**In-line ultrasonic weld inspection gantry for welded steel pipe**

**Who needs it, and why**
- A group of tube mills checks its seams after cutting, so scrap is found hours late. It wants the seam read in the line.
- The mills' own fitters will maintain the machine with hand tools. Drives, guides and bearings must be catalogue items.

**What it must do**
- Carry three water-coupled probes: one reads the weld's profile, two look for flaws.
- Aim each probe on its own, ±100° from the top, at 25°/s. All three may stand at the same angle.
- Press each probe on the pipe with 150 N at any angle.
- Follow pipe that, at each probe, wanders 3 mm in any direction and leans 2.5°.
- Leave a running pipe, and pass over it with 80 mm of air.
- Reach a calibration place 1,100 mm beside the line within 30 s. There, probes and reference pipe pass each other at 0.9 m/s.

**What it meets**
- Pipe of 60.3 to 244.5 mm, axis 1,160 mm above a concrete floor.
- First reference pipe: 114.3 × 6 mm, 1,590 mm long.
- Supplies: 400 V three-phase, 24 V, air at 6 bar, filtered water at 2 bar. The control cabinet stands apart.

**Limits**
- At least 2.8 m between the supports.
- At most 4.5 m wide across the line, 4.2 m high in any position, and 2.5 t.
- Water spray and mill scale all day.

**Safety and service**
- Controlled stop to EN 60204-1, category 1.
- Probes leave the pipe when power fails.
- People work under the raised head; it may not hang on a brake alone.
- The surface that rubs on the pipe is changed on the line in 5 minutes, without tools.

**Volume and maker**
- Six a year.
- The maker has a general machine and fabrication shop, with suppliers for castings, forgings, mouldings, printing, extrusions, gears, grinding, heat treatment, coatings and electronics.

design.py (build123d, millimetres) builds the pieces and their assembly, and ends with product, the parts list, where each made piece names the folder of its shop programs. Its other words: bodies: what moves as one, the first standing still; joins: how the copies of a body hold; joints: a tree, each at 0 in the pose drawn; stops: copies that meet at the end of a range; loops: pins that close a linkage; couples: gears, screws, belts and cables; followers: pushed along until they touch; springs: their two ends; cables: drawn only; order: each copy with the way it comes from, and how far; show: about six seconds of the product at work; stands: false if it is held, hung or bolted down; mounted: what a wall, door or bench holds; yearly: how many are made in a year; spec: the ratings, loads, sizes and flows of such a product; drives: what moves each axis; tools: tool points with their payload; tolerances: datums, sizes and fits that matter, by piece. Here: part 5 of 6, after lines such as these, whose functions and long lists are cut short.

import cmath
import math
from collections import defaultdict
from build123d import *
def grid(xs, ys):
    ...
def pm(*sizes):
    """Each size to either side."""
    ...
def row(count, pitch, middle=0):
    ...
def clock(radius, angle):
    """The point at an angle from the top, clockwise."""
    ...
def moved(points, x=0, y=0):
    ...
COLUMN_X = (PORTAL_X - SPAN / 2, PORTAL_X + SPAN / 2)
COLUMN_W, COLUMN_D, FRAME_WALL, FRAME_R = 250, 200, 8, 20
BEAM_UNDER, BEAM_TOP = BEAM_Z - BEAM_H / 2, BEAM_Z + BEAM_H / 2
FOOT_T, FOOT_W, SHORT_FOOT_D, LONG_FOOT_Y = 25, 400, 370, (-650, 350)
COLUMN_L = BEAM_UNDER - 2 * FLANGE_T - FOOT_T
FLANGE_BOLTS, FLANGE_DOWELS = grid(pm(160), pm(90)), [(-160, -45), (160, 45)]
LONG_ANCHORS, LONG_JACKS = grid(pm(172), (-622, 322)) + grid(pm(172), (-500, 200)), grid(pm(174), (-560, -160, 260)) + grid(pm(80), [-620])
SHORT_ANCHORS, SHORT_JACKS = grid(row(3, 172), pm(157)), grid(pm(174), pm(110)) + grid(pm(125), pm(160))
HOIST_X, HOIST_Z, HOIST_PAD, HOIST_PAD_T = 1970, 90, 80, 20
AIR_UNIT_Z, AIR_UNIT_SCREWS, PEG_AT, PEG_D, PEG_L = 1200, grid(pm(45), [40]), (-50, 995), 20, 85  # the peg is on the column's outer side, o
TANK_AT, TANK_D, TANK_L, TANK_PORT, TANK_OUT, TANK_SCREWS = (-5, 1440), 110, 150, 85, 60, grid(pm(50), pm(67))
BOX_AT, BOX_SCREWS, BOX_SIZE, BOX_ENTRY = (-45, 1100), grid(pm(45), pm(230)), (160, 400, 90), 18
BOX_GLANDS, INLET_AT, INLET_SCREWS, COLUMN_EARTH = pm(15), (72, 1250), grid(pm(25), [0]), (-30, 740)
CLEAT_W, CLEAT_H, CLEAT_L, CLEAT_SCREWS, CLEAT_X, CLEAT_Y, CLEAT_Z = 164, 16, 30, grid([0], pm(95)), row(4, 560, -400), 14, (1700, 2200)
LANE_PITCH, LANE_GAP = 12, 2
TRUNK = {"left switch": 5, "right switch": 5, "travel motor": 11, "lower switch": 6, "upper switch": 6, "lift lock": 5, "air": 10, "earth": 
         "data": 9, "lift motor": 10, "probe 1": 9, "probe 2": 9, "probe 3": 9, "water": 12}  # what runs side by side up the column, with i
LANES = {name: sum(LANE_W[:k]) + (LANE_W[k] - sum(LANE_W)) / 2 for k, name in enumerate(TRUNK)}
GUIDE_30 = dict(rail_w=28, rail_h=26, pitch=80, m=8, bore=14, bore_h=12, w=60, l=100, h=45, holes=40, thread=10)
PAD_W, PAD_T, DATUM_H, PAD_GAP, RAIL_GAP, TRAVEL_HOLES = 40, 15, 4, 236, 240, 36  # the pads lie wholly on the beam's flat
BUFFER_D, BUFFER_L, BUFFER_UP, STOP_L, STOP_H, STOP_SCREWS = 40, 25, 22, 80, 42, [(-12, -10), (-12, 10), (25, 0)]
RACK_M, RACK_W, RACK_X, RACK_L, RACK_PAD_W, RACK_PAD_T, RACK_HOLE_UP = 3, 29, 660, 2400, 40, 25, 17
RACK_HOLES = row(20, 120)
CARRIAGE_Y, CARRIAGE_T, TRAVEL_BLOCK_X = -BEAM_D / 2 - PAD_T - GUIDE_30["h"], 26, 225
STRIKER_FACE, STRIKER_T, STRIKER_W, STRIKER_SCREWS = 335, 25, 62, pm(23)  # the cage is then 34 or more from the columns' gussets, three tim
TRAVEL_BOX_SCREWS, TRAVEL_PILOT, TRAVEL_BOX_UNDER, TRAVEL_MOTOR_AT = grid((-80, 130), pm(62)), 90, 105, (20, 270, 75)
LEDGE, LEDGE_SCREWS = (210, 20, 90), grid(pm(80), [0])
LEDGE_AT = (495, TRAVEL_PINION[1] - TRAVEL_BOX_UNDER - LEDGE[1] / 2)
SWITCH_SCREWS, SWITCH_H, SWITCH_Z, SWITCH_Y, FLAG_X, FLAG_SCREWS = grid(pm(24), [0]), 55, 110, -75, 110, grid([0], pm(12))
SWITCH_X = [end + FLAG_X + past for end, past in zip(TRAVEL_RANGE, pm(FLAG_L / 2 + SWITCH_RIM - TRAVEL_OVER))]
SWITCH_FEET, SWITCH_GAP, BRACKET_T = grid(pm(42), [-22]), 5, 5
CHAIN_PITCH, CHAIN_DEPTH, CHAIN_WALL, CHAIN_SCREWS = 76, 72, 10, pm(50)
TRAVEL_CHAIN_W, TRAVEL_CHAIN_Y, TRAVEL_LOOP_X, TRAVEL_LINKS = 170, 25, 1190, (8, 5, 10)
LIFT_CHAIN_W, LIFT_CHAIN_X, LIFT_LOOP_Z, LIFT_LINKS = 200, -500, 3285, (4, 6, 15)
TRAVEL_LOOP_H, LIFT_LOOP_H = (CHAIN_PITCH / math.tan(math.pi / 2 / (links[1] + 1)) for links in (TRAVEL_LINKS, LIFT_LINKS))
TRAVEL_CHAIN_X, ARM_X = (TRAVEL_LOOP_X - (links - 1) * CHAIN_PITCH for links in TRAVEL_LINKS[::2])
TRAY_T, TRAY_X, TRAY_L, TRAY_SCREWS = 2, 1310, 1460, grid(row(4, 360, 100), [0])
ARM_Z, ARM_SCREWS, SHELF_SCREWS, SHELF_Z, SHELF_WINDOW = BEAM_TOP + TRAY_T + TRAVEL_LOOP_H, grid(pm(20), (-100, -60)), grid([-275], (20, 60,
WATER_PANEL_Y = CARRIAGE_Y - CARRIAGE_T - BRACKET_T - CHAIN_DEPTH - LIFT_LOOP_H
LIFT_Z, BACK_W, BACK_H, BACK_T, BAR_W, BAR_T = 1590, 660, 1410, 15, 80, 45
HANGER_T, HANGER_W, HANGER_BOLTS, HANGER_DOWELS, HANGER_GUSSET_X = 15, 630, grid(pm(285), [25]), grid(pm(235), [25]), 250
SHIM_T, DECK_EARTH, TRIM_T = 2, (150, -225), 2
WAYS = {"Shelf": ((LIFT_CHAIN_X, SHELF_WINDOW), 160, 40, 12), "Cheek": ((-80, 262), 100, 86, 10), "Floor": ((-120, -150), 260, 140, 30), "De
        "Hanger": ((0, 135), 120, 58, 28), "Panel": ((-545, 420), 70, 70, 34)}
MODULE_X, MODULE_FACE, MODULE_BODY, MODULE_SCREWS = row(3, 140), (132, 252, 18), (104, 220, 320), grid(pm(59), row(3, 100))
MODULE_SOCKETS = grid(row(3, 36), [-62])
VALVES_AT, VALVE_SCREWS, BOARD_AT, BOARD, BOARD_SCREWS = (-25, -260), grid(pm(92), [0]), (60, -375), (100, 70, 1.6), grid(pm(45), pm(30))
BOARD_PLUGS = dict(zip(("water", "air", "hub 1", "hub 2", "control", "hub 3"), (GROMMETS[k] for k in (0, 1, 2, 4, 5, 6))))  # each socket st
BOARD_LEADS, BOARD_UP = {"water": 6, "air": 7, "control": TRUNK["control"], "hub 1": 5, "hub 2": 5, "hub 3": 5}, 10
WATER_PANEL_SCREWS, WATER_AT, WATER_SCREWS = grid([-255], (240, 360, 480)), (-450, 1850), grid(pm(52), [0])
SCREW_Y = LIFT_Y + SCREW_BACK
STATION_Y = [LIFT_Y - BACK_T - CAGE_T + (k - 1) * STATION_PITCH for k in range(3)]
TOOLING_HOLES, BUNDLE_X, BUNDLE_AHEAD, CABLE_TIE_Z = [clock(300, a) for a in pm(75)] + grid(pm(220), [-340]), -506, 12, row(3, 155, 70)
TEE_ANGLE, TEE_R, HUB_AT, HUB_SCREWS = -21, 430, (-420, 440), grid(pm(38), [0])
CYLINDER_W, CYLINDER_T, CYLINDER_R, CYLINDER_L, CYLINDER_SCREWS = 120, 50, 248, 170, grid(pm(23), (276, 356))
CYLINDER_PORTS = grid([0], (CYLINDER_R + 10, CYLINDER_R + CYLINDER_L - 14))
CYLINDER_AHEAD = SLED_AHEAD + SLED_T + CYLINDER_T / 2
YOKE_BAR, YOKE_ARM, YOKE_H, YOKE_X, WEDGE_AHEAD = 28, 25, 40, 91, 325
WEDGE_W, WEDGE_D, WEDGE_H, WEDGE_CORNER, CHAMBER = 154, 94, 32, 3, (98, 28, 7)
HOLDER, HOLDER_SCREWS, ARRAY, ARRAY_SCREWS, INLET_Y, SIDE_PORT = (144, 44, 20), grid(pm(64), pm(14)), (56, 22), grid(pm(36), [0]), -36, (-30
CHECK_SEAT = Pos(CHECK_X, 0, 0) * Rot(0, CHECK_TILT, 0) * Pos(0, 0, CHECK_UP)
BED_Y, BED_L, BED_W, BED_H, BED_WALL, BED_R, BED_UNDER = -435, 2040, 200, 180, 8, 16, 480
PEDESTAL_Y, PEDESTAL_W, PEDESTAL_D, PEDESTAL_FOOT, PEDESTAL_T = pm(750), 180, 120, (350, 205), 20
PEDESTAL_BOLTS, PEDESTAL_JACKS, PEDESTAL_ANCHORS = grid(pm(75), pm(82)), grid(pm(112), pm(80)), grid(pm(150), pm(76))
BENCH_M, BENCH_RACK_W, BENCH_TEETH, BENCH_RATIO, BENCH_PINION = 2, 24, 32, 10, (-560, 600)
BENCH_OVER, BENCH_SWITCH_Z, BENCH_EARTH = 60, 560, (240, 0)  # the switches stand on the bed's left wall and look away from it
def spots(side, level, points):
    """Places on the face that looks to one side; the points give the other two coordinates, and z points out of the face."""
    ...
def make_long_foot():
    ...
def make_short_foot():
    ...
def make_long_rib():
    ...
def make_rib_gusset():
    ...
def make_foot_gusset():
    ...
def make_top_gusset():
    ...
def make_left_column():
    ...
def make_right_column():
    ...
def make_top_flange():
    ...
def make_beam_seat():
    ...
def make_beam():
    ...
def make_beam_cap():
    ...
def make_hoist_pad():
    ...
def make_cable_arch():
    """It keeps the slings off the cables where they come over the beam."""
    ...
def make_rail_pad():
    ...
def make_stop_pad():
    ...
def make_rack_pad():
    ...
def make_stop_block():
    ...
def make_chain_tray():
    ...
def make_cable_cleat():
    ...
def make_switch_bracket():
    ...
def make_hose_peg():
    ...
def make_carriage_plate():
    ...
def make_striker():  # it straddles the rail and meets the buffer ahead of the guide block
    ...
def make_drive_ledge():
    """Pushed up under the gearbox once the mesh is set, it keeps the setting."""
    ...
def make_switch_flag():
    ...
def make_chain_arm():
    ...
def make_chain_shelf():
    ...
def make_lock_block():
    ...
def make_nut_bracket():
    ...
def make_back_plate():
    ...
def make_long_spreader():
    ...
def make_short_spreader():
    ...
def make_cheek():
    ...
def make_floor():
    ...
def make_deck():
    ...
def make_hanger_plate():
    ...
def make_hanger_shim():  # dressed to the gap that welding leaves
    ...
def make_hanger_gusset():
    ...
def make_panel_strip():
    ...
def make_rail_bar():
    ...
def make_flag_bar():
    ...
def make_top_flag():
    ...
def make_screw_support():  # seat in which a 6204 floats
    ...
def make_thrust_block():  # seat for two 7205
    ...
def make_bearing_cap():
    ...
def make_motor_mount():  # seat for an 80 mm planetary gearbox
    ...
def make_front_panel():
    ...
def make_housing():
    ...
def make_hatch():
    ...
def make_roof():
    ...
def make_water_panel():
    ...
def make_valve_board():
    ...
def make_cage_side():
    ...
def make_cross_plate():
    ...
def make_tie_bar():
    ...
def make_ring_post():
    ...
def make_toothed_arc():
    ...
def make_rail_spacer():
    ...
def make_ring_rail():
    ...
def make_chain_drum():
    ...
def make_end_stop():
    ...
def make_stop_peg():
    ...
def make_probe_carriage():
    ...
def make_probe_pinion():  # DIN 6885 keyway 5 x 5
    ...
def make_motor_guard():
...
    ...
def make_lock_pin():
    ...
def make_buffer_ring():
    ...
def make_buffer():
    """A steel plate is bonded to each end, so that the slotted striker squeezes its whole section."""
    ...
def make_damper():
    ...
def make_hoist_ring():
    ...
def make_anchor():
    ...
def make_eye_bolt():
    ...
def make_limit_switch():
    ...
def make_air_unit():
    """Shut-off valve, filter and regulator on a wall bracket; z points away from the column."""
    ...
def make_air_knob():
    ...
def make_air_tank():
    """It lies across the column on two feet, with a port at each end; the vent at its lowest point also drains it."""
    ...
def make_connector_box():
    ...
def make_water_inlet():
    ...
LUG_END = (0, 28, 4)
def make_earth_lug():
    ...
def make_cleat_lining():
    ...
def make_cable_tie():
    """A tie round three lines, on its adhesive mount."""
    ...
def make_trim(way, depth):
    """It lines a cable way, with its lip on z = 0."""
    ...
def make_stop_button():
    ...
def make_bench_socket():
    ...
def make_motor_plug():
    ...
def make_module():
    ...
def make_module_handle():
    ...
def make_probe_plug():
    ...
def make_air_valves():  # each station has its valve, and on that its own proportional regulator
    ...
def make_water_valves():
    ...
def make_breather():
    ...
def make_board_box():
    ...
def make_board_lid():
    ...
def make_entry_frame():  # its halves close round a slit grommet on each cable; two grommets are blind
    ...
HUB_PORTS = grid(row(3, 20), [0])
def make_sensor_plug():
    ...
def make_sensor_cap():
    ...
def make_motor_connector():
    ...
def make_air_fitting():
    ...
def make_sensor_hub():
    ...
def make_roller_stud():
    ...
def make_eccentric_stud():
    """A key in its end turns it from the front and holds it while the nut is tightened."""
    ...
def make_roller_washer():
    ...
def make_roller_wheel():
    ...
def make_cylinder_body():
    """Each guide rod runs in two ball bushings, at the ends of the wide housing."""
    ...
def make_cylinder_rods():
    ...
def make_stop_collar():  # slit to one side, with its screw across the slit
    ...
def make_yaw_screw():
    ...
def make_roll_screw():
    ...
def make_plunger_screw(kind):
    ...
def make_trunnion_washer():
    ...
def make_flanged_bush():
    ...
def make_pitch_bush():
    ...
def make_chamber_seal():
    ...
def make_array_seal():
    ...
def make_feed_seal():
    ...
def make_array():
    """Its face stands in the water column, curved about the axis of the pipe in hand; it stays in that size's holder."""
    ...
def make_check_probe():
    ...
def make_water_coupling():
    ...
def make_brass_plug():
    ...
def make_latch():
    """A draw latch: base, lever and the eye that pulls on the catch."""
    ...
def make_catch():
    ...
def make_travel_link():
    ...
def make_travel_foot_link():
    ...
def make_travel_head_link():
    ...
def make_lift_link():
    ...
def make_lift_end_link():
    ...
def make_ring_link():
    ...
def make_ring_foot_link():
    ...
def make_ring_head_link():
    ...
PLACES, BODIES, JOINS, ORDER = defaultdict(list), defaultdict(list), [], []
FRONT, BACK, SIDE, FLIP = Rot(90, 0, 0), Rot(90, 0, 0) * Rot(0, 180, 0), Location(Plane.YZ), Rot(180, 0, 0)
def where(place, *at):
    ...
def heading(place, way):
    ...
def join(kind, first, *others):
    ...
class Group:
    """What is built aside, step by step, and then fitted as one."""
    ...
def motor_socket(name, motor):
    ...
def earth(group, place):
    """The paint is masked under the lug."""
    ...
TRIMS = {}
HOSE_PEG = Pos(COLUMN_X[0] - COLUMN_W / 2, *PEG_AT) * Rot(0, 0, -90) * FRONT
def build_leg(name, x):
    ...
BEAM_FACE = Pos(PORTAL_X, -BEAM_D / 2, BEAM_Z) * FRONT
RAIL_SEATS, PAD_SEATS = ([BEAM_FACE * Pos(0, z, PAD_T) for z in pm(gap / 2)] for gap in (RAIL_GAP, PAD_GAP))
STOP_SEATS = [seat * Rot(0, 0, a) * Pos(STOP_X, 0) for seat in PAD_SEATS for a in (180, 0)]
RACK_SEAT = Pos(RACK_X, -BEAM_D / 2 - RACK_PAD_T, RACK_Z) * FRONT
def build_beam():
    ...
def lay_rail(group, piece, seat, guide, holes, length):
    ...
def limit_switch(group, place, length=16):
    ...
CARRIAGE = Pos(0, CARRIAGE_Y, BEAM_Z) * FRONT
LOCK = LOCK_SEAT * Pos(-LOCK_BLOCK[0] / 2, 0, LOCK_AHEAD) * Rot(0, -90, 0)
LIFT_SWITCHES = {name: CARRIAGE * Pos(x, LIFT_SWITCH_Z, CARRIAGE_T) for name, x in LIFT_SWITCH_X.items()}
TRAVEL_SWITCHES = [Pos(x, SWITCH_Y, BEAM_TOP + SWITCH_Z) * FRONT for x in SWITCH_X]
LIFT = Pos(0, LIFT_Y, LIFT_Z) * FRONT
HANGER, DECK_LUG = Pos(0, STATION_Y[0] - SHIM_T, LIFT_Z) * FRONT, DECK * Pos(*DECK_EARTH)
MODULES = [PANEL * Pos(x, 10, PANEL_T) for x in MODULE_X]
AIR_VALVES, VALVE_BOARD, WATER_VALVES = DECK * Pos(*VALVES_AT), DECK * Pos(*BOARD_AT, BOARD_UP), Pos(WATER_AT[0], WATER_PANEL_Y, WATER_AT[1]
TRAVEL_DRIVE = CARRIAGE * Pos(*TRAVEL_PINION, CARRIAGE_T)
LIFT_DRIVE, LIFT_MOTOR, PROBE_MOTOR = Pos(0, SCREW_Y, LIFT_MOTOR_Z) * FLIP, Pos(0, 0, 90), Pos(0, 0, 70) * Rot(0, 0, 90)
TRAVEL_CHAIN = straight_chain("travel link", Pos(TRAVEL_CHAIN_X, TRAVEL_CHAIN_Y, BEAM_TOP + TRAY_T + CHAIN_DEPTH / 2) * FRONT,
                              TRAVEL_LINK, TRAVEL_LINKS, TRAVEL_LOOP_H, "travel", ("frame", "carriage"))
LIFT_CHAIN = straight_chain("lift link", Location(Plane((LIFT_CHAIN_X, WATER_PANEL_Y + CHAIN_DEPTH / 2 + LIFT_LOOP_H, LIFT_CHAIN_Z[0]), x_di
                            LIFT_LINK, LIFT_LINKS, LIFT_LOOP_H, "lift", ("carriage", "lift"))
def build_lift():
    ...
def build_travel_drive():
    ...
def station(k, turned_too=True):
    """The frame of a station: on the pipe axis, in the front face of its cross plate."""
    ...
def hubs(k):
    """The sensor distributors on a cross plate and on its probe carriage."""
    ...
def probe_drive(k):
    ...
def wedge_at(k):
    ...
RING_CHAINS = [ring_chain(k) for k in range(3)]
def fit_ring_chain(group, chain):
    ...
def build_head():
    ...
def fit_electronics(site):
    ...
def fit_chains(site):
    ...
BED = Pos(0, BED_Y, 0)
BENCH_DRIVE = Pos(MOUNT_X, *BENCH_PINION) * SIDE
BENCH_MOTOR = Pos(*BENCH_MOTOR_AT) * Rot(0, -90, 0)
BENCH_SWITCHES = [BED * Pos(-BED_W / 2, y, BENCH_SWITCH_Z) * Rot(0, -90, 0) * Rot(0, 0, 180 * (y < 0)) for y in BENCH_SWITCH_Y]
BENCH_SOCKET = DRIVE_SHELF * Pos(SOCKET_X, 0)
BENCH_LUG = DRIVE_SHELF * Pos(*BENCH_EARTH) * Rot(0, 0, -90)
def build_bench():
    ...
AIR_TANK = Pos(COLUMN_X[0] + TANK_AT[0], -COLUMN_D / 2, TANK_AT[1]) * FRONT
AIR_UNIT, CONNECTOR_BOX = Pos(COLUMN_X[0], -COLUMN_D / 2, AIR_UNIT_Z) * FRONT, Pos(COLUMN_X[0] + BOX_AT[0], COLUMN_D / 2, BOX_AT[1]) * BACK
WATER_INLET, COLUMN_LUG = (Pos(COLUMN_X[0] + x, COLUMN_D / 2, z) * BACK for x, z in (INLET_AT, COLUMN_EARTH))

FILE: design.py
def build_site():
    site = Group("site", "frame")
    for name, x in zip(("Left column", "Right column"), COLUMN_X):
        site.fit(build_leg(name, x), "+Z")
    site.fit(build_beam(), "+Z")
    for x in COLUMN_X:
        site.sidelong("Bolt M20x45", Pos(x, 0, 0), "-Z", FOOT_T + COLUMN_L, FLANGE_BOLTS, 60)
    for n, x in enumerate(COLUMN_X, 1):  # reamed together from below once the portal is square
        join("press", [f"Top flange-{n}"], site.sidelong("Dowel 12x40", Pos(x, 0, 0), "-Z", BEAM_UNDER - 5, FLANGE_DOWELS, 80))
    for seat in RAIL_SEATS:
        join("glue", lay_rail(site, "Travel rail", seat, GUIDE_30, TRAVEL_HOLES, 25), site.put("Rail cover", seat * Pos(0, 0, GUIDE_30["rail_h"])))
    site.put("Travel rack", RACK_SEAT)
    site.screws("Cap screw", 8, 35, RACK_SEAT, "+Z", RACK_W - 9, grid(RACK_HOLES, [RACK_HOLE_UP]))
    for cleat in [Pos(x, CLEAT_Y, BEAM_TOP) for x in CLEAT_X] + [Pos(COLUMN_X[0], COLUMN_D / 2, z) * BACK * Rot(0, 0, 90) for z in CLEAT_Z]:
        join("glue", site.put("Cleat lining", cleat), site.put("Cable cleat", cleat))
        site.screws("Button screw", 5, 12, cleat, "+Z", TRAY_T, CLEAT_SCREWS)
    site.fit(build_lift(), path=[[RACK_X + RACK_L / 2 + STRIKER_FACE + 35, 0, 0], [0, 0, 1300]])
    site.put("Hoist ring", *(BEAM_FACE * Pos(x, HOIST_Z, HOIST_PAD_T) * Rot(0, 0, 180 * (x < 0)) for x in pm(HOIST_X)))
    for stop in STOP_SEATS:
        group = Group(f"stop {len(PLACES['Stop block']) + 1}", "frame")
        group.put("Stop block", stop)
        group.put("Buffer", stop * spots("-X", -STOP_L / 2, [(0, BUFFER_UP)])[0])
        site.fit(group, "-Y")
        site.screws("Cap screw", 8, 45, stop, "+Z", STOP_H - 9, STOP_SCREWS)
    site.fit(build_travel_drive(), "-Y", 150)
    site.screws("Cap screw", 10, 35, TRAVEL_DRIVE, "+Z", 12, TRAVEL_BOX_SCREWS, body="carriage")
    ledge = CARRIAGE * Pos(*LEDGE_AT, CARRIAGE_T)
    site.put("Drive ledge", ledge, travel=150, body="carriage")
    site.screws("Cap screw", 8, 110, ledge, "+Z", LEDGE[2], LEDGE_SCREWS, body="carriage")
    tray = Pos(TRAY_X, TRAVEL_CHAIN_Y, BEAM_TOP)
    site.put("Chain tray", tray)
    site.screws("Button screw", 6, 12, tray, "+Z", TRAY_T, TRAY_SCREWS)
    for bracket, switch in zip((Pos(x, SWITCH_Y, BEAM_TOP) for x in SWITCH_X), TRAVEL_SWITCHES):
        site.put("Switch bracket", bracket)
        site.screws("Cap screw", 6, 16, bracket, "+Z", BRACKET_T, SWITCH_FEET)
        limit_switch(site, switch, 14)

    site.fit(build_head(), "-Z", 300)
    for x, z in HANGER_BOLTS:
        site.put("Hanger shim", HANGER * Pos(x, z, -SHIM_T), way="+Y", travel=60, body="lift")
    site.pins("Dowel", 10, 30, ["Hanger plate-1"], HANGER, "+Z", HANGER_T - 30, HANGER_DOWELS, body="lift")  # reamed together once the rings are in line
    site.screws("Bolt", 16, 35, HANGER, "+Z", HANGER_T, HANGER_BOLTS, body="lift")
    site.screws("Bolt", 16, 35, LIFT, "-Z", 0, HANGER_BOLTS, body="lift")
    fit_ring_chain(site, RING_CHAINS[0])
    fit_electronics(site)
    fit_chains(site)

    site.unit(("Air unit", AIR_UNIT), ("Air knob", AIR_UNIT))
    site.screws("Cap screw", 6, 12, AIR_UNIT, "+Z", 4, AIR_UNIT_SCREWS)
    site.put("Air tank", AIR_TANK)
    site.screws("Cap screw", 6, 12, AIR_TANK, "+Z", 4, TANK_SCREWS)
    site.put("Water inlet", WATER_INLET)
    site.screws("Cap screw", 6, 12, WATER_INLET, "+Z", 4, INLET_SCREWS)
    earth(site, COLUMN_LUG)
    site.unit(("Connector box", CONNECTOR_BOX), ("Stop button", CONNECTOR_BOX * Pos(0, 130, BOX_SIZE[2])))
    site.screws("Cap screw", 8, 12, CONNECTOR_BOX, "+Z", 3, BOX_SCREWS)
    site.fit(build_bench(), "-Y", 2200)
    for x, y in SHORT_ANCHORS[:2] + SHORT_ANCHORS[-1:]:
        site.put("Anchor", Pos(COLUMN_X[1] + x, y, FOOT_T), path=[[0, 0, 40], [0, 2 * y, 0]])
    for at, holes in ((Pos(COLUMN_X[0], 0, 0), LONG_ANCHORS[:4]), *((BED * Pos(0, y, 0), PEDESTAL_ANCHORS[::3]) for y in PEDESTAL_Y)):
        site.put("Anchor", *(at * p for p in spots("+Z", FOOT_T, holes)), travel=40)
    ORDER.extend(site.steps)


build_site()


# ---------------------------------------------------------------- cables and hoses

CABLES, WORLD = [], Pos()
BLACK_CABLE, YELLOW_CABLE, ORANGE_CABLE, GREY_CABLE, BLUE_HOSE = "black rubber", "#d8c830 plastic", "#e06020 plastic", "#8a8c94 plastic", "#2038a8 plastic"
EARTH_WIRE, BEND_RADIUS = "#9cc030 plastic", 5  # the radius in diameters


def on(body, place, *points):
    """Corners of a cable's way, in a frame that moves with a body."""
    return [(body, Vector(where(place, *p)), None) for p in points]


def along(chain, across, up=0):
    return [(body, Vector(where(place, chain.pitch / 2, up, across)), Vector(heading(place, "+X"))) for body, place in zip(chain.bodies, chain.places)]


def cable(d, finish, *legs):
    """Joins the legs, and rounds each corner."""
    way, through = [p for leg in legs for p in leg], []
    corner = lambda k: 0 < k < len(way) - 1 and way[k][2] is None
    for k, (body, p, forward) in enumerate(way):
        back, ahead = p - way[max(k - 1, 0)][1], way[min(k + 1, len(way) - 1)][1] - p
        if corner(k):
            room = min(leg.length * (0.49 if corner(j) else 0.95) for leg, j in ((back, k - 1), (ahead, k + 1)))
            cut = min(room, max(d, BEND_RADIUS * d * math.tan(math.radians(back.get_angle(ahead)) / 2)))
            stations = [(p - back.normalized() * cut, back), (p + ahead.normalized() * cut, ahead)]
        else:
            stations = [(p, back + ahead if forward is None else forward)]
        through += [[body, [round(v, 1) for v in at], [round(v, 3) + 0 for v in direction.normalized()]] for at, direction in stations]
    CABLES.append({"d": d, "finish": finish, "through": through})


def plugged(body, plug, length, clear=40):
    """The straight end of a cable, into the back of its plug."""
    return on(body, plug, (0, 0, length + clear), (0, 0, length))


def into_switch(body, switch, clear=40):
    return plugged(body, switch * Pos(0, -20 - SOCKET_L, 25) * FRONT, SENSOR_PLUG_L, clear)


def into_hub(body, hub, port):
    return plugged(body, hub * Pos(*HUB_PORTS[port], 18 + SOCKET_L), SENSOR_PLUG_L)


def into_board(name, y):
    """Up through the deck at y, over, and down through the entry frame into a socket of the valve board; the front row's cables pass over the rear row's."""
    x, socket_y, z = where(VALVE_BOARD, *BOARD_PLUGS[name], 10)
    over = z + (112 if BOARD_PLUGS[name][1] > 0 else 135)
    return on("lift", WORLD, (x, y, over), (x, socket_y, over), (x, socket_y, z))


COLUMN_LANE, BEAM_LANE = ({name: middle + across for name, across in LANES.items()} for middle in (COLUMN_X[0], CLEAT_Y))
LIFT_LANE = dict(zip(reversed(TRUNK), row(9, 16, LIFT_CHAIN_X)))
HOSE_HOLE = moved(WAYS["Panel"][:1], y=LIFT_Z)[0]
LAID_Z, UPPER_RUN_Z, FRONT_RUN_Y = BEAM_TOP + CLEAT_H / 2, ARM_Z + CHAIN_DEPTH / 2, WATER_PANEL_Y + CHAIN_DEPTH / 2
WINDOW_ROWS, BELOW_CHAIN_Z = (1875, 1850, 1825), 2080


def from_box(name):
    x, top = COLUMN_LANE[name] + BOX_AT[0], BOX_AT[1] + BOX_SIZE[1] / 2 + BOX_ENTRY
    return on("frame", WORLD, (x, 135, top), (x, 135, top + 100))


def over_column(name, spare=False):
    """Up the back of the left column and on to the beam, with or without a loop to spare."""
    x, y, face = COLUMN_LANE[name], BEAM_LANE[name], (COLUMN_D + CLEAT_H) / 2
    loop = [(x + 65, y, 2850), (x + 140, y, 2850)] if spare else []
    return on("frame", WORLD, (x, face, CLEAT_Z[0] - 80), (x, face, CLEAT_Z[1] + 50), (x, 170, 2370), (x, 170, 2790), (x, y, 2790), *loop, (x + 230, y, LAID_Z))

def to_carriage(name, spare=False):
    y = BEAM_LANE[name]
    return (over_column(name, spare) + on("frame", WORLD, (CLEAT_X[-1] + 40, y, LAID_Z), (TRAVEL_CHAIN_X - 60, y, UPPER_RUN_Z - TRAVEL_LOOP_H))
            + along(TRAVEL_CHAIN, TRAVEL_CHAIN_Y - y) + on("carriage", WORLD, (ARM_X - 130, y, UPPER_RUN_Z)))


def to_lift(name, back_to, spare=False):
    """Through both chains, and from the lift chain's end back to a depth."""
    x, y, z = LIFT_LANE[name], BEAM_LANE[name], SHELF_Z + SHELF_WINDOW
    return (to_carriage(name, spare) + on("carriage", WORLD, (100, y, z), (x, y, z), (x, FRONT_RUN_Y + LIFT_LOOP_H, z))
            + along(LIFT_CHAIN, x - LIFT_CHAIN_X) + on("lift", WORLD, (x, FRONT_RUN_Y, BELOW_CHAIN_Z), (x, back_to, BELOW_CHAIN_Z)))


def into_body(name, y, x, spare=False):
    """On through the window in the left cheek."""
    return to_lift(name, y, spare) + on("lift", WORLD, (LIFT_LANE[name], y, WINDOW_ROWS[0]), (x, y, WINDOW_ROWS[0]))


def lay_portal():
    y = BEAM_LANE["left switch"]
    cable(TRUNK["left switch"], YELLOW_CABLE, from_box("left switch"), over_column("left switch", True), on("frame", WORLD, (SWITCH_X[0] - 200, y, LAID_Z), (SWITCH_X[0] - 100, SWITCH_Y - 25, LAID_Z + 10)),
          into_switch("frame", TRAVEL_SWITCHES[0], 22))
    y = BEAM_LANE["right switch"]
    cable(TRUNK["right switch"], YELLOW_CABLE, from_box("right switch"), over_column("right switch", True), on("frame", WORLD, (CLEAT_X[-1] + 40, y, LAID_Z), (TRAVEL_CHAIN_X - 80, SWITCH_Y - 10, LAID_Z),
          (SWITCH_X[1] - 200, SWITCH_Y - 10, LAID_Z), (SWITCH_X[1] - 100, SWITCH_Y - 25, LAID_Z + 10)), into_switch("frame", TRAVEL_SWITCHES[1], 22))
    cable(TRUNK["travel motor"], BLACK_CABLE, from_box("travel motor"), to_carriage("travel motor"), on("carriage", WORLD, (ARM_X - 130, -140, UPPER_RUN_Z), (640, -140, UPPER_RUN_Z - 10), (640, -260, 3000)))
    for out, (name, switch) in zip((0, 8), LIFT_SWITCHES.items()):
        x = ARM_X - 130 - out
        cable(TRUNK[name], BLACK_CABLE, from_box(name), to_carriage(name),
              on("carriage", WORLD, (x, -225, UPPER_RUN_Z), (x, -218, 2755 + out), (610 + out, -218, 2755 + out), (610 + out, -230, 2700), (610 + out, -230, 2505 + out),
                 (725 + out, -230, 2520 + out), (725 + out, -230, 2435 - out)), into_switch("carriage", switch, 78 + out))
    y, left, down = BEAM_LANE["lift lock"], -STRIKER_FACE - 30, SHELF_Z + SHELF_WINDOW + 25
    cable(TRUNK["lift lock"], BLACK_CABLE, from_box("lift lock"), to_carriage("lift lock"),
          on("carriage", WORLD, (100, y, down), (left, y, down), (left, -165, down), (left, -165, 2800), (left, -235, 2800), (left, -235, 2680)), on("carriage", LOCK * Pos(*LOCK_SENSOR), (0, 50, 0), (0, 0, 0)))

    level = TANK_AT[1] - AIR_UNIT_Z
    cable(TRUNK["air"], BLUE_HOSE, on("frame", AIR_UNIT, (72, 50, 34), (72, 80, 34), (135, 135, TANK_OUT), (135, level, TANK_OUT)), on("frame", AIR_TANK, (TANK_PORT, 0, TANK_OUT)))
    outlet = on("frame", AIR_TANK, (-TANK_PORT, 0, TANK_OUT)) + on("frame", AIR_UNIT, (-145, level, TANK_OUT), (-145, 290, -250), (COLUMN_LANE["air"] - COLUMN_X[0], 320, -250))
    x, y, z = where(AIR_VALVES, -62, 40, 18)
    cable(TRUNK["air"], BLUE_HOSE, outlet, into_body("air", -425, x), on("lift", WORLD, (x, -425, z), (x, y, z)))
    coil_of_hose = []
    for k in range(8, 32):  # from the top of the peg
        radius, (x, y) = 170 - 14 * abs(k / 8 - 1), clock(1, -45 * k)
        coil_of_hose.append(("frame", Vector(where(HOSE_PEG, 10 + 0.95 * radius * x, PEG_D / 2 + 6 + 1.05 * radius * (y - 1), 12 + 1.5 * k)), Vector(heading(HOSE_PEG, (-y, x, 0)))))
    cable(10, GREY_CABLE, on("frame", AIR_UNIT, (50, -80, 34), (50, PEG_AT[1] + PEG_D / 2 + 6 - AIR_UNIT_Z, 34)), on("frame", HOSE_PEG, (84, PEG_D / 2 + 6, 24)), coil_of_hose)

    cable(TRUNK["control"], YELLOW_CABLE, from_box("control"), into_body("control", -400, BOARD_AT[0] + BOARD_PLUGS["control"][0], True), into_board("control", -400))
    x, y, z = where(MODULES[0], -25, 0, -MODULE_BODY[2])
    cable(TRUNK["data"], BLACK_CABLE, from_box("data"), into_body("data", -375, x), on("lift", WORLD, (x, -375, z), (x, y, z)))
    for module in MODULES[:2]:
        cable(9, BLACK_CABLE, on("lift", module * Pos(0, 60, -MODULE_BODY[2]), (25, 0, 0), (25, 0, -55), (115, 0, -55), (115, 0, 0)))
    x = LIFT_LANE["lift motor"]
    cable(TRUNK["lift motor"], ORANGE_CABLE, from_box("lift motor"), to_lift("lift motor", SCREW_Y), on("lift", WORLD, (x, SCREW_Y, 1720), (143, SCREW_Y, 1720)),
          plugged("lift", motor_socket("lift", LIFT_DRIVE * LIFT_MOTOR), MOTOR_PLUG_L, 36))
    cable(TRUNK["water"], BLACK_CABLE, on("frame", WATER_INLET, (0, 55, 20), (0, 160, 20)), to_lift("water", -470), on("lift", WORLD, (LIFT_LANE["water"], -470, 1760)), on("lift", WATER_VALVES, (0, -90, 150), (0, -90, 23), (0, -25, 23)))
    x, y, z = where(AIR_VALVES, -62, -40, 18)
    cable(BOARD_LEADS["air"], GREY_CABLE, on("lift", WORLD, (x, y, z), (x, y - 64, z), (x, y - 64, z + 114)), into_board("air", y)[1:])
    cable(BOARD_LEADS["water"], GREY_CABLE, on("lift", WATER_VALVES, (0, 0, 80), (0, 0, 140)), on("lift", WORLD, (WATER_AT[0] + 40, -425, WINDOW_ROWS[2]), (BOARD_AT[0] + BOARD_PLUGS["water"][0], -425, WINDOW_ROWS[2])),
          into_board("water", -425))

    x, y, z = where(DECK_LUG, *LUG_END)
    cable(TRUNK["earth"], EARTH_WIRE, from_box("earth"), into_body("earth", -362, x), on("lift", WORLD, (x, -362, z - 60), (x, -375, z + 30), (x, y + 55, z + 20), (x, y + 20, z), (x, y, z)))
    bottom = -BOX_SIZE[1] / 2 - BOX_ENTRY
    cable(TRUNK["earth"], EARTH_WIRE, on("frame", CONNECTOR_BOX, (BOX_GLANDS[0], bottom, 45), (BOX_GLANDS[0], bottom - 35, 45)), on("frame", COLUMN_LUG, (0, LUG_END[1] + 30, LUG_END[2]), LUG_END))
    cable(5, GREY_CABLE, on("frame", CONNECTOR_BOX, (BOX_GLANDS[1], bottom, 45), (BOX_GLANDS[1], bottom - 60, 45), (90, bottom - 60, 10)),
          on("frame", AIR_UNIT, (-132, -110, -30), (-110, -70, 34), (-110, -25, 34)))


HEAD_LANES = dict(zip(("sensors", "array", "air down", "air up", "water", "motor"), zip(row(6, LANE_PITCH, BUNDLE_X), (-11, 0, 11, 11, 0, -11), (-7, -7, -7, 7, 7, 7))))


def lay_station(k):
    n, chain, fixed, moving, wedge = k + 1, RING_CHAINS[k], station(k, False) * FRONT, station(k) * FRONT, wedge_at(k)
    probe, level, face_y = f"probe {n}", (1690, 1668, 1690)[k], STATION_Y[k] - BUNDLE_AHEAD
    lane_x = lambda name: HEAD_LANES[name][0]

    def round_the_ring(name, turn_at):
        """Down the cross plate, back up into the ring's chain, and out of it on the carriage."""
        x, across, up = HEAD_LANES[name]
        return (on("lift", fixed, (x, -305, BUNDLE_AHEAD)) + on("lift", chain.end(0), (-190, up, across)) + along(chain, across, up) + on(probe, chain.end(-1), (turn_at, up, across)))

    def over_the_cage(name, y):
        return on("lift", WORLD, (lane_x(name), y, level), (lane_x(name), face_y, level))

    cable(TRUNK[probe], ORANGE_CABLE, from_box(probe), to_lift(probe, -500), over_the_cage("motor", -500), round_the_ring("motor", 125),
          on(probe, moving, (-125, 500, 260), (40, 535, 260)), plugged(probe, motor_socket("probe", probe_drive(k) * PROBE_MOTOR), MOTOR_PLUG_L, 65))

    x, y, z = where(MODULES[k], MODULE_SOCKETS[0][0], MODULE_SOCKETS[0][1] - 67, MODULE_FACE[2] + 39)
    slot, behind = 30 * (k - 1), -720 + 12 * k
    onward = over_the_cage("array", -650) if k else on("lift", WORLD, (lane_x("array"), face_y, 1660))
    cable(9, BLACK_CABLE, on("lift", WORLD, (x, y, z), (x, y, z - 70), (slot, -830, 1730), (slot, behind, 1730), (lane_x("array") + 70, behind, 1730)), onward, round_the_ring("array", 95),
          on(probe, moving, (-95, 515, WEDGE_AHEAD), (50, 470, WEDGE_AHEAD), (80, 380, WEDGE_AHEAD)), on(f"wedge {n}", wedge, (0, 0, 170), (0, 0, 84)))
    cable(3, BLACK_CABLE, on(f"wedge {n}", wedge, (8, 0, 76), (27, 0, 76), (27, 0, 105)), plugged(f"wedge {n}", wedge * Pos(0, 0, WEDGE_H / 2) * CHECK_SEAT, 36))

    x, y, z = where(WATER_VALVES, 30 * (1 - k), 25, 35)
    hole_x, hole_z, out = HOSE_HOLE[0] - 8, HOSE_HOLE[1] + 11 * (k - 1), 9 * k
    onward = over_the_cage("water", -670) if k else on("lift", WORLD, (lane_x("water"), face_y, 1680))
    cable(10, BLACK_CABLE, on("lift", WORLD, (x, y, z), (x, y, hole_z), (hole_x, y, hole_z), (hole_x, -700, hole_z), (-690 - out, -700, 1840), (-640 - out, -700, 1750 - out), (lane_x("water") - 20, -735, 1750 - out)),
          onward, round_the_ring("water", 110), on(probe, moving, (-110, 500, WEDGE_AHEAD - INLET_Y), (-110, 380, WEDGE_AHEAD - INLET_Y)), on(f"wedge {n}", wedge, (0, INLET_Y, 170), (0, INLET_Y, 84)))

    for j, (name, (_, port)) in enumerate(zip(("air up", "air down"), CYLINDER_PORTS)):
        (x, y, z), window_y = where(AIR_VALVES, 40 * k - 26 + 12 * j, 55, 50), -432 + 12 * (2 * k + j)
        start = on("lift", WORLD, (x, y, z), (x, window_y, z), (x, window_y, WINDOW_ROWS[1]), (lane_x(name) + 100 * (k == 0), window_y, WINDOW_ROWS[1]))
        hole_x, hole_z = HOSE_HOLE[0] + 18, HOSE_HOLE[1] - 14 + 7 * j
        onward = over_the_cage(name, window_y) if k else on("lift", WORLD, (-400, -520, hole_z), (hole_x, -540, hole_z), (hole_x, -685, hole_z), (-620, -685, 1900 + 9 * j), (-615, -685, 1780 - 9 * j), (lane_x(name), face_y, 1690))
        cable(6, BLUE_HOSE, start, onward, round_the_ring(name, 70 + 10 * j), on(probe, moving, (-70 - 10 * j, 500, 247), (-25 + 25 * j, 462, 247)),
              plugged(probe, moving * Pos(0, port, CYLINDER_AHEAD + CYLINDER_T / 2), 16, 36))

    plate_hub, carriage_hub = hubs(k)
    x, window_y = HUB_AT[0] + HUB_PORTS[2][0], -387 + 8 * k
    cable(BOARD_LEADS[f"hub {n}"], YELLOW_CABLE, into_board(f"hub {n}", window_y)[::-1], on("lift", WORLD, (BOARD_AT[0] + BOARD_PLUGS[f"hub {n}"][0], window_y, WINDOW_ROWS[2]), (x, window_y, WINDOW_ROWS[2]),
          (x, window_y, level), (x, STATION_Y[k] - 110, level)), into_hub("lift", plate_hub, 2))
    cable(5, YELLOW_CABLE, into_hub("lift", plate_hub, 0)[::-1], on("lift", fixed, (-500, 490, 90), (lane_x("sensors"), 440, BUNDLE_AHEAD)), round_the_ring("sensors", 170),
          on(probe, moving, (-170, 490, 255)), into_hub(probe, carriage_hub, 0))
    for port, x, down in ((1, -11, 300), (2, 11, 360)):
        cable(4, YELLOW_CABLE, into_hub(probe, carriage_hub, port)[::-1], on(probe, moving, (4 * x, 450, 240), (x, 432, 202), (x, down, CYLINDER_AHEAD + CYLINDER_T / 2)))


def lay_bench():
    x, y, z = where(BENCH_SOCKET, 0, 0, 30)
    plug = motor_socket("bench", BENCH_DRIVE * BENCH_MOTOR)
    cable(10, ORANGE_CABLE, plugged("frame", plug, MOTOR_PLUG_L, 50)[::-1], on("frame", WORLD, (where(plug, 0, 0, MOTOR_PLUG_L + 50)[0], y, BENCH_PINION[1] + 20), (x, y, BENCH_PINION[1] + 10), (x, y, z + 25)))
    lug = where(BENCH_LUG, *LUG_END)
    cable(TRUNK["earth"], EARTH_WIRE, on("frame", WORLD, lug, (lug[0] + 20, y, lug[2]), (x - 22.5, y, lug[2] + 10)))
    for side, switch in zip((-1, 1), BENCH_SWITCHES):
        cross = y + side * 135
        cable(5, YELLOW_CABLE, into_switch("frame", switch)[1:], on("frame", WORLD, (-BED_W / 2 - 25, cross, BENCH_SWITCH_Z), (-BED_W / 2 - 25, cross, BED_UNDER - 12), (160, cross, BED_UNDER - 12), (200, cross, z), (x, cross, z), (x, y + side * 47.5, z)))


lay_portal()
lay_bench()
for k in range(3):
    lay_station(k)


def copies(places, piece):
    return [place * piece for place in places]


if __name__ == "__main__":
    assembly = Compound(children=[
        PLACES["Long foot"][0] * make_long_foot(),  # Long foot-1
        PLACES["Left column"][0] * make_left_column(),  # Left column-1
        *copies(PLACES["Top flange"], make_top_flange()),  # Top flange
        *copies(PLACES["Top gusset"], make_top_gusset()),  # Top gusset
        *copies(PLACES["Long rib"], make_long_rib()),  # Long rib
        *copies(PLACES["Rib gusset"], make_rib_gusset()),  # Rib gusset
        PLACES["Hose peg"][0] * make_hose_peg(),  # Hose peg-1
        PLACES["Short foot"][0] * make_short_foot(),  # Short foot-1
        PLACES["Right column"][0] * make_right_column(),  # Right column-1
        *copies(PLACES["Foot gusset"], make_foot_gusset()),  # Foot gusset
        PLACES["Beam"][0] * make_beam(),  # Beam-1
        *copies(PLACES["Beam cap"], make_beam_cap()),  # Beam cap
        *copies(PLACES["Beam seat"], make_beam_seat()),  # Beam seat
        *copies(PLACES["Rail pad"], make_rail_pad()),  # Rail pad
        *copies(PLACES["Stop pad"], make_stop_pad()),  # Stop pad
        PLACES["Rack pad"][0] * make_rack_pad(),  # Rack pad-1
        PLACES["Cable arch"][0] * make_cable_arch(),  # Cable arch-1
        *copies(PLACES["Hoist pad"], make_hoist_pad()),  # Hoist pad
        *copies(PLACES["Travel rail"], make_travel_rail()),  # Travel rail
        *copies(PLACES["Rail cover"], make_rail_cover()),  # Rail cover
        PLACES["Travel rack"][0] * make_travel_rack(),  # Travel rack-1
        *copies(PLACES["Cleat lining"], make_cleat_lining()),  # Cleat lining
        *copies(PLACES["Cable cleat"], make_cable_cleat()),  # Cable cleat
        PLACES["Back plate"][0] * make_back_plate(),  # Back plate-1
        *copies(PLACES["Cheek"], make_cheek()),  # Cheek
        PLACES["Floor"][0] * make_floor(),  # Floor-1
        PLACES["Deck"][0] * make_deck(),  # Deck-1
        PLACES["Hanger plate"][0] * make_hanger_plate(),  # Hanger plate-1
        *copies(PLACES["Hanger gusset"], make_hanger_gusset()),  # Hanger gusset
        *copies(PLACES["Panel strip"], make_panel_strip()),  # Panel strip
        PLACES["Cheek trim"][0] * make_trim("Cheek", TRIMS["Cheek"]),  # Cheek trim-1
        PLACES["Floor trim"][0] * make_trim("Floor", TRIMS["Floor"]),  # Floor trim-1
        PLACES["Deck trim"][0] * make_trim("Deck", TRIMS["Deck"]),  # Deck trim-1
        PLACES["Hanger trim"][0] * make_trim("Hanger", TRIMS["Hanger"]),  # Hanger trim-1
        *copies(PLACES["Rail bar"], make_rail_bar()),  # Rail bar
        *copies(PLACES["Long spreader"], make_long_spreader()),  # Long spreader
        *copies(PLACES["Lift rail"], make_lift_rail()),  # Lift rail
        *copies(PLACES["Guide block"], make_guide_block()),  # Guide block
        PLACES["Ball screw"][0] * make_ball_screw(),  # Ball screw-1
        PLACES["Ball nut"][0] * make_ball_nut(),  # Ball nut-1
        PLACES["Nut bracket"][0] * make_nut_bracket(),  # Nut bracket-1
        PLACES["Thrust block"][0] * make_thrust_block(),  # Thrust block-1
        PLACES["Thrust outer"][0] * make_thrust_outer(),  # Thrust outer-1
        PLACES["Thrust inner"][0] * make_thrust_inner(),  # Thrust inner-1
        PLACES["Bearing cap"][0] * make_bearing_cap(),  # Bearing cap-1
        *copies(PLACES["Buffer ring"], make_buffer_ring()),  # Buffer ring
        PLACES["Lock nut"][0] * make_lock_nut(),  # Lock nut-1
        PLACES["Screw key"][0] * make_screw_key(),  # Screw key-1
        PLACES["Screw support"][0] * make_screw_support(),  # Screw support-1
        PLACES["Support outer"][0] * make_support_outer(),  # Support outer-1
        PLACES["Support inner"][0] * make_support_inner(),  # Support inner-1
        PLACES["Bearing washer"][0] * make_bearing_washer(),  # Bearing washer-1
        PLACES["Lift gearbox"][0] * make_lift_gearbox(),  # Lift gearbox-1
        PLACES["Lift output"][0] * make_lift_output(),  # Lift output-1
        PLACES["Lift motor"][0] * make_lift_motor(),  # Lift motor-1
        PLACES["Lift rotor"][0] * make_lift_rotor(),  # Lift rotor-1
        *copies(PLACES["Motor connector"], make_motor_connector()),  # Motor connector
        PLACES["Motor mount"][0] * make_motor_mount(),  # Motor mount-1
        PLACES["Coupling"][0] * make_coupling(),  # Coupling-1
        PLACES["Short spreader"][0] * make_short_spreader(),  # Short spreader-1
        PLACES["Flag bar"][0] * make_flag_bar(),  # Flag bar-1
        PLACES["Top flag"][0] * make_top_flag(),  # Top flag-1
        PLACES["Carriage plate"][0] * make_carriage_plate(),  # Carriage plate-1
        *copies(PLACES["Striker"], make_striker()),  # Striker
        *copies(PLACES["Limit switch"], make_limit_switch()),  # Limit switch
        *copies(PLACES["Sensor plug"], make_sensor_plug()),  # Sensor plug
        PLACES["Lock block"][0] * make_lock_block(),  # Lock block-1
        PLACES["Lock body"][0] * make_lock_body(),  # Lock body-1
        PLACES["Lock pin"][0] * make_lock_pin(),  # Lock pin-1
        PLACES["Chain shelf"][0] * make_chain_shelf(),  # Chain shelf-1
        PLACES["Shelf trim"][0] * make_trim("Shelf", TRIMS["Shelf"]),  # Shelf trim-1
        PLACES["Chain arm"][0] * make_chain_arm(),  # Chain arm-1
        PLACES["Switch flag"][0] * make_switch_flag(),  # Switch flag-1
        *copies(PLACES["Hoist ring"], make_hoist_ring()),  # Hoist ring
        *copies(PLACES["Stop block"], make_stop_block()),  # Stop block
        *copies(PLACES["Buffer"], make_buffer()),  # Buffer
        PLACES["Travel gearbox"][0] * make_travel_gearbox(),  # Travel gearbox-1
        PLACES["Travel output"][0] * make_travel_output(),  # Travel output-1
        PLACES["Travel motor"][0] * make_travel_motor(),  # Travel motor-1
        PLACES["Travel rotor"][0] * make_travel_rotor(),  # Travel rotor-1
        PLACES["Motor plug"][0] * make_motor_plug(),  # Motor plug-1
        PLACES["Travel pinion"][0] * make_travel_pinion(),  # Travel pinion-1
        *copies(PLACES["Pinion washer"], make_pinion_washer()),  # Pinion washer
        PLACES["Drive ledge"][0] * make_drive_ledge(),  # Drive ledge-1
        PLACES["Chain tray"][0] * make_chain_tray(),  # Chain tray-1
        *copies(PLACES["Switch bracket"], make_switch_bracket()),  # Switch bracket
        *copies(PLACES["Cage side"], make_cage_side()),  # Cage side
        *copies(PLACES["Cross plate"], make_cross_plate()),  # Cross plate
        *copies(PLACES["Cable tie"], make_cable_tie()),  # Cable tie
        *copies(PLACES["Ring post"], make_ring_post()),  # Ring post
        *copies(PLACES["Chain drum"], make_chain_drum()),  # Chain drum
        *copies(PLACES["Toothed arc"], make_toothed_arc()),  # Toothed arc
        *copies(PLACES["Rail spacer"], make_rail_spacer()),  # Rail spacer
        *copies(PLACES["Ring rail"], make_ring_rail()),  # Ring rail
        *copies(PLACES["Sensor hub"], make_sensor_hub()),  # Sensor hub
        *copies(PLACES["Sensor cap"], make_sensor_cap()),  # Sensor cap
        *copies(PLACES["Probe carriage"], make_probe_carriage()),  # Probe carriage
        *copies(PLACES["Roller stud"], make_roller_stud()),  # Roller stud
        *copies(PLACES["Roller wheel"], make_roller_wheel()),  # Roller wheel
        *copies(PLACES["Eccentric stud"], make_eccentric_stud()),  # Eccentric stud
        *copies(PLACES["Eccentric wheel"], make_roller_wheel()),  # Eccentric wheel
        *copies(PLACES["Roller washer"], make_roller_washer()),  # Roller washer
        *copies(PLACES["Roller nut"], make_nyloc_nut(10, 11.4)),  # Roller nut
        *copies(PLACES["Guard post"], make_guard_post()),  # Guard post
        *copies(PLACES["End stop"], make_end_stop()),  # End stop
        *copies(PLACES["Stop peg"], make_stop_peg()),  # Stop peg
        *copies(PLACES["Probe pinion"], make_probe_pinion()),  # Probe pinion
        *copies(PLACES["Probe gearbox"], make_probe_gearbox()),  # Probe gearbox
        *copies(PLACES["Probe output"], make_probe_output()),  # Probe output
        *copies(PLACES["Probe motor"], make_probe_motor()),  # Probe motor
        *copies(PLACES["Probe rotor"], make_probe_rotor()),  # Probe rotor
        *copies(PLACES["Motor guard"], make_motor_guard()),  # Motor guard
        *copies(PLACES["Curl bracket"], make_curl_bracket()),  # Curl bracket
        *copies(PLACES["Clinch nut"], make_clinch_nut()),  # Clinch nut
        *copies(PLACES["Hardened clinch nut"], make_clinch_nut()),  # Hardened clinch nut
        *copies(PLACES["Cylinder body"], make_cylinder_body()),  # Cylinder body
        *copies(PLACES["Cylinder rods"], make_cylinder_rods()),  # Cylinder rods
        *copies(PLACES["Air fitting"], make_air_fitting()),  # Air fitting
        *copies(PLACES["Stop collar"], make_stop_collar()),  # Stop collar
        *copies(PLACES["Knuckle"], make_knuckle()),  # Knuckle
        *copies(PLACES["Flanged bush"], make_flanged_bush()),  # Flanged bush
        *copies(PLACES["Yaw screw"], make_yaw_screw()),  # Yaw screw
        *copies(PLACES["Bridge"], make_bridge()),  # Bridge
        *copies(PLACES["Plunger cup"], make_plunger_cup()),  # Plunger cup
        *copies(PLACES["Roll spring"], make_roll_spring()),  # Roll spring
        *copies(PLACES["Yaw spring"], make_yaw_spring()),  # Yaw spring
        *copies(PLACES["Side spring"], make_side_spring()),  # Side spring
        *copies(PLACES["Roll plunger screw"], make_plunger_screw("Roll")),  # Roll plunger screw
        *copies(PLACES["Yaw plunger screw"], make_plunger_screw("Yaw")),  # Yaw plunger screw
        *copies(PLACES["Side plunger screw"], make_plunger_screw("Side")),  # Side plunger screw
        *copies(PLACES["Yoke"], make_yoke()),  # Yoke
        *copies(PLACES["Pitch bush"], make_pitch_bush()),  # Pitch bush
        *copies(PLACES["Roll screw"], make_roll_screw()),  # Roll screw
        *copies(PLACES["Wedge body"], make_wedge_body()),  # Wedge body
        *copies(PLACES["Chamber seal"], make_chamber_seal()),  # Chamber seal
        *copies(PLACES["Feed seal"], make_feed_seal()),  # Feed seal
        *copies(PLACES["Membrane"], make_membrane()),  # Membrane
        *copies(PLACES["Membrane frame"], make_membrane_frame()),  # Membrane frame
        *copies(PLACES["Brass plug"], make_brass_plug()),  # Brass plug
        *copies(PLACES["Keeper"], make_keeper()),  # Keeper
        *copies(PLACES["Wear plate"], make_wear_plate()),  # Wear plate
        *copies(PLACES["Catch"], make_catch()),  # Catch
        *copies(PLACES["Latch"], make_latch()),  # Latch
        *copies(PLACES["Probe holder"], make_probe_holder()),  # Probe holder
        *copies(PLACES["Array seal"], make_array_seal()),  # Array seal
        *copies(PLACES["Array"], make_array()),  # Array
        *copies(PLACES["Check probe"], make_check_probe()),  # Check probe
        *copies(PLACES["Water coupling"], make_water_coupling()),  # Water coupling
        *copies(PLACES["Trunnion"], make_trunnion()),  # Trunnion
        *copies(PLACES["Trunnion washer"], make_trunnion_washer()),  # Trunnion washer
        *copies(PLACES["Ring foot link"], make_ring_foot_link()),  # Ring foot link
        *copies(PLACES["Ring link"], make_ring_link()),  # Ring link
        *copies(PLACES["Ring head link"], make_ring_head_link()),  # Ring head link
        *copies(PLACES["Tie bar"], make_tie_bar()),  # Tie bar
        *copies(PLACES["Hanger shim"], make_hanger_shim()),  # Hanger shim
        PLACES["Air valves"][0] * make_air_valves(),  # Air valves-1
        PLACES["Board box"][0] * make_board_box(),  # Board box-1
        PLACES["Board lid"][0] * make_board_lid(),  # Board lid-1
        PLACES["Entry frame"][0] * make_entry_frame(),  # Entry frame-1
        PLACES["Valve board"][0] * make_valve_board(),  # Valve board-1
        *copies(PLACES["Earth lug"], make_earth_lug()),  # Earth lug
        PLACES["Hatch"][0] * make_hatch(),  # Hatch-1
        PLACES["Breather"][0] * make_breather(),  # Breather-1
        PLACES["Roof"][0] * make_roof(),  # Roof-1
        *copies(PLACES["Nyloc nut"], make_nyloc_nut(5, 6.2)),  # Nyloc nut
        PLACES["Housing"][0] * make_housing(),  # Housing-1
        PLACES["Front panel"][0] * make_front_panel(),  # Front panel-1
        *copies(PLACES["Module"], make_module()),  # Module
        *copies(PLACES["Module handle"], make_module_handle()),  # Module handle
        *copies(PLACES["Probe plug"], make_probe_plug()),  # Probe plug
        PLACES["Water panel"][0] * make_water_panel(),  # Water panel-1
        PLACES["Panel trim"][0] * make_trim("Panel", TRIMS["Panel"]),  # Panel trim-1
        PLACES["Water valves"][0] * make_water_valves(),  # Water valves-1
        PLACES["Travel foot link"][0] * make_travel_foot_link(),  # Travel foot link-1
        *copies(PLACES["Travel link"], make_travel_link()),  # Travel link
        PLACES["Travel head link"][0] * make_travel_head_link(),  # Travel head link-1
        *copies(PLACES["Lift end link"], make_lift_end_link()),  # Lift end link
        *copies(PLACES["Lift link"], make_lift_link()),  # Lift link
        PLACES["Air unit"][0] * make_air_unit(),  # Air unit-1
        PLACES["Air knob"][0] * make_air_knob(),  # Air knob-1

        PLACES["Air tank"][0] * make_air_tank(),  # Air tank-1
        PLACES["Water inlet"][0] * make_water_inlet(),  # Water inlet-1
        PLACES["Connector box"][0] * make_connector_box(),  # Connector box-1
        PLACES["Stop button"][0] * make_stop_button(),  # Stop button-1
        PLACES["Bed"][0] * make_bed(),  # Bed-1
        PLACES["Drive shelf"][0] * make_drive_shelf(),  # Drive shelf-1
        PLACES["Drive mount"][0] * make_drive_mount(),  # Drive mount-1
        PLACES["Mount shim"][0] * make_mount_shim(),  # Mount shim-1
        *copies(PLACES["Eye pad"], make_eye_pad()),  # Eye pad
        *copies(PLACES["Bed cap"], make_bed_cap()),  # Bed cap
        *copies(PLACES["Bed seat"], make_bed_seat()),  # Bed seat
        *copies(PLACES["Bench pad"], make_bench_pad()),  # Bench pad
        *copies(PLACES["Pedestal foot"], make_pedestal_foot()),  # Pedestal foot
        *copies(PLACES["Pedestal"], make_pedestal()),  # Pedestal
        *copies(PLACES["Pedestal flange"], make_pedestal_flange()),  # Pedestal flange
        *copies(PLACES["Pedestal gusset"], make_pedestal_gusset()),  # Pedestal gusset
        *copies(PLACES["Bench rail"], make_bench_rail()),  # Bench rail
        *copies(PLACES["Bench block"], make_bench_block()),  # Bench block
        *copies(PLACES["Saddle"], make_saddle()),  # Saddle
        *copies(PLACES["End plate"], make_end_plate()),  # End plate
        *copies(PLACES["Damper"], make_damper()),  # Damper
        *copies(PLACES["Eye bolt"], make_eye_bolt()),  # Eye bolt
        PLACES["Slide"][0] * make_slide(),  # Slide-1
        PLACES["Bench flag"][0] * make_bench_flag(),  # Bench flag-1
        PLACES["Bench rack"][0] * make_bench_rack(),  # Bench rack-1
        *copies(PLACES["Post base"], make_post_base()),  # Post base
        *copies(PLACES["Vee post"], make_vee_post()),  # Vee post
        *copies(PLACES["Post plate"], make_post_plate()),  # Post plate
        *copies(PLACES["Post gusset"], make_post_gusset()),  # Post gusset
        *copies(PLACES["Post cap"], make_post_cap()),  # Post cap
        PLACES["Reference tube"][0] * make_reference_tube(),  # Reference tube-1
        *copies(PLACES["Clamp arm"], make_clamp_arm()),  # Clamp arm
        *copies(PLACES["Clamp finger"], make_clamp_finger()),  # Clamp finger
        *copies(PLACES["Clamp spring"], make_clamp_spring()),  # Clamp spring
        PLACES["Bench gearbox"][0] * make_bench_gearbox(),  # Bench gearbox-1
        PLACES["Bench output"][0] * make_bench_output(),  # Bench output-1
        PLACES["Bench motor"][0] * make_bench_motor(),  # Bench motor-1
        PLACES["Bench rotor"][0] * make_bench_rotor(),  # Bench rotor-1
        PLACES["Bench pinion"][0] * make_bench_pinion(),  # Bench pinion-1
        PLACES["Bench socket"][0] * make_bench_socket(),  # Bench socket-1
        PLACES["Drive guard"][0] * make_drive_guard(),  # Drive guard-1
        *copies(PLACES["Anchor"], make_anchor()),  # Anchor
        PLACES["Bolt M10x12"][0] * make_screw("ISO4017", 10, 12),  # Bolt M10x12-1
        *copies(PLACES["Bolt M10x35"], make_screw("ISO4017", 10, 35)),  # Bolt M10x35
        *copies(PLACES["Bolt M12x35"], make_screw("ISO4017", 12, 35)),  # Bolt M12x35
        *copies(PLACES["Bolt M16x35"], make_screw("ISO4017", 16, 35)),  # Bolt M16x35
        *copies(PLACES["Bolt M16x70"], make_screw("ISO4017", 16, 70)),  # Bolt M16x70
        *copies(PLACES["Bolt M20x45"], make_screw("ISO4017", 20, 45)),  # Bolt M20x45
        *copies(PLACES["Button screw M3x8"], make_screw("ISO7380", 3, 8)),  # Button screw M3x8
        *copies(PLACES["Button screw M5x8"], make_screw("ISO7380", 5, 8)),  # Button screw M5x8
        *copies(PLACES["Button screw M5x10"], make_screw("ISO7380", 5, 10)),  # Button screw M5x10
        *copies(PLACES["Button screw M5x12"], make_screw("ISO7380", 5, 12)),  # Button screw M5x12
        *copies(PLACES["Button screw M6x12"], make_screw("ISO7380", 6, 12)),  # Button screw M6x12
        *copies(PLACES["Button screw M6x16"], make_screw("ISO7380", 6, 16)),  # Button screw M6x16
        *copies(PLACES["Button screw M6x20"], make_screw("ISO7380", 6, 20)),  # Button screw M6x20
        *copies(PLACES["Button screw M6x25"], make_screw("ISO7380", 6, 25)),  # Button screw M6x25
        *copies(PLACES["Button screw M8x16"], make_screw("ISO7380", 8, 16)),  # Button screw M8x16
        *copies(PLACES["Button screw M8x20"], make_screw("ISO7380", 8, 20)),  # Button screw M8x20
        *copies(PLACES["Button screw M8x35"], make_screw("ISO7380", 8, 35)),  # Button screw M8x35
        *copies(PLACES["Cap screw M4x12"], make_screw("ISO4762", 4, 12)),  # Cap screw M4x12
        *copies(PLACES["Cap screw M4x16"], make_screw("ISO4762", 4, 16)),  # Cap screw M4x16
        *copies(PLACES["Cap screw M4x30"], make_screw("ISO4762", 4, 30)),  # Cap screw M4x30
        *copies(PLACES["Cap screw M5x8"], make_screw("ISO4762", 5, 8)),  # Cap screw M5x8
        *copies(PLACES["Cap screw M5x12"], make_screw("ISO4762", 5, 12)),  # Cap screw M5x12
        *copies(PLACES["Cap screw M5x14"], make_screw("ISO4762", 5, 14)),  # Cap screw M5x14
        *copies(PLACES["Cap screw M5x16"], make_screw("ISO4762", 5, 16)),  # Cap screw M5x16
        *copies(PLACES["Cap screw M5x20"], make_screw("ISO4762", 5, 20)),  # Cap screw M5x20
        *copies(PLACES["Cap screw M5x25"], make_screw("ISO4762", 5, 25)),  # Cap screw M5x25
        *copies(PLACES["Cap screw M6x10"], make_screw("ISO4762", 6, 10)),  # Cap screw M6x10
        *copies(PLACES["Cap screw M6x12"], make_screw("ISO4762", 6, 12)),  # Cap screw M6x12
        *copies(PLACES["Cap screw M6x16"], make_screw("ISO4762", 6, 16)),  # Cap screw M6x16
        *copies(PLACES["Cap screw M6x20"], make_screw("ISO4762", 6, 20)),  # Cap screw M6x20
        *copies(PLACES["Cap screw M6x25"], make_screw("ISO4762", 6, 25)),  # Cap screw M6x25
        *copies(PLACES["Cap screw M6x30"], make_screw("ISO4762", 6, 30)),  # Cap screw M6x30
        *copies(PLACES["Cap screw M6x35"], make_screw("ISO4762", 6, 35)),  # Cap screw M6x35
        *copies(PLACES["Cap screw M6x40"], make_screw("ISO4762", 6, 40)),  # Cap screw M6x40
        *copies(PLACES["Cap screw M6x50"], make_screw("ISO4762", 6, 50)),  # Cap screw M6x50
        *copies(PLACES["Cap screw M6x70"], make_screw("ISO4762", 6, 70)),  # Cap screw M6x70
        *copies(PLACES["Cap screw M8x12"], make_screw("ISO4762", 8, 12)),  # Cap screw M8x12
        *copies(PLACES["Cap screw M8x25"], make_screw("ISO4762", 8, 25)),  # Cap screw M8x25
        *copies(PLACES["Cap screw M8x30"], make_screw("ISO4762", 8, 30)),  # Cap screw M8x30
        *copies(PLACES["Cap screw M8x35"], make_screw("ISO4762", 8, 35)),  # Cap screw M8x35
        *copies(PLACES["Cap screw M8x40"], make_screw("ISO4762", 8, 40)),  # Cap screw M8x40
        *copies(PLACES["Cap screw M8x45"], make_screw("ISO4762", 8, 45)),  # Cap screw M8x45
        *copies(PLACES["Cap screw M8x60"], make_screw("ISO4762", 8, 60)),  # Cap screw M8x60
        *copies(PLACES["Cap screw M8x110"], make_screw("ISO4762", 8, 110)),  # Cap screw M8x110
        *copies(PLACES["Cap screw M10x35"], make_screw("ISO4762", 10, 35)),  # Cap screw M10x35
        *copies(PLACES["Cap screw M10x45"], make_screw("ISO4762", 10, 45)),  # Cap screw M10x45
        *copies(PLACES["Cap screw M10x50"], make_screw("ISO4762", 10, 50)),  # Cap screw M10x50
        *copies(PLACES["Cap screw M12x35"], make_screw("ISO4762", 12, 35)),  # Cap screw M12x35
        *copies(PLACES["Cap screw M12x50"], make_screw("ISO4762", 12, 50)),  # Cap screw M12x50
        *copies(PLACES["Countersunk screw M3x8"], make_screw("ISO10642", 3, 8)),  # Countersunk screw M3x8
        *copies(PLACES["Countersunk screw M6x30"], make_screw("ISO10642", 6, 30)),  # Countersunk screw M6x30
        *copies(PLACES["Countersunk screw M8x30"], make_screw("ISO10642", 8, 30)),  # Countersunk screw M8x30
        *copies(PLACES["Countersunk screw M10x35"], make_screw("ISO10642", 10, 35)),  # Countersunk screw M10x35
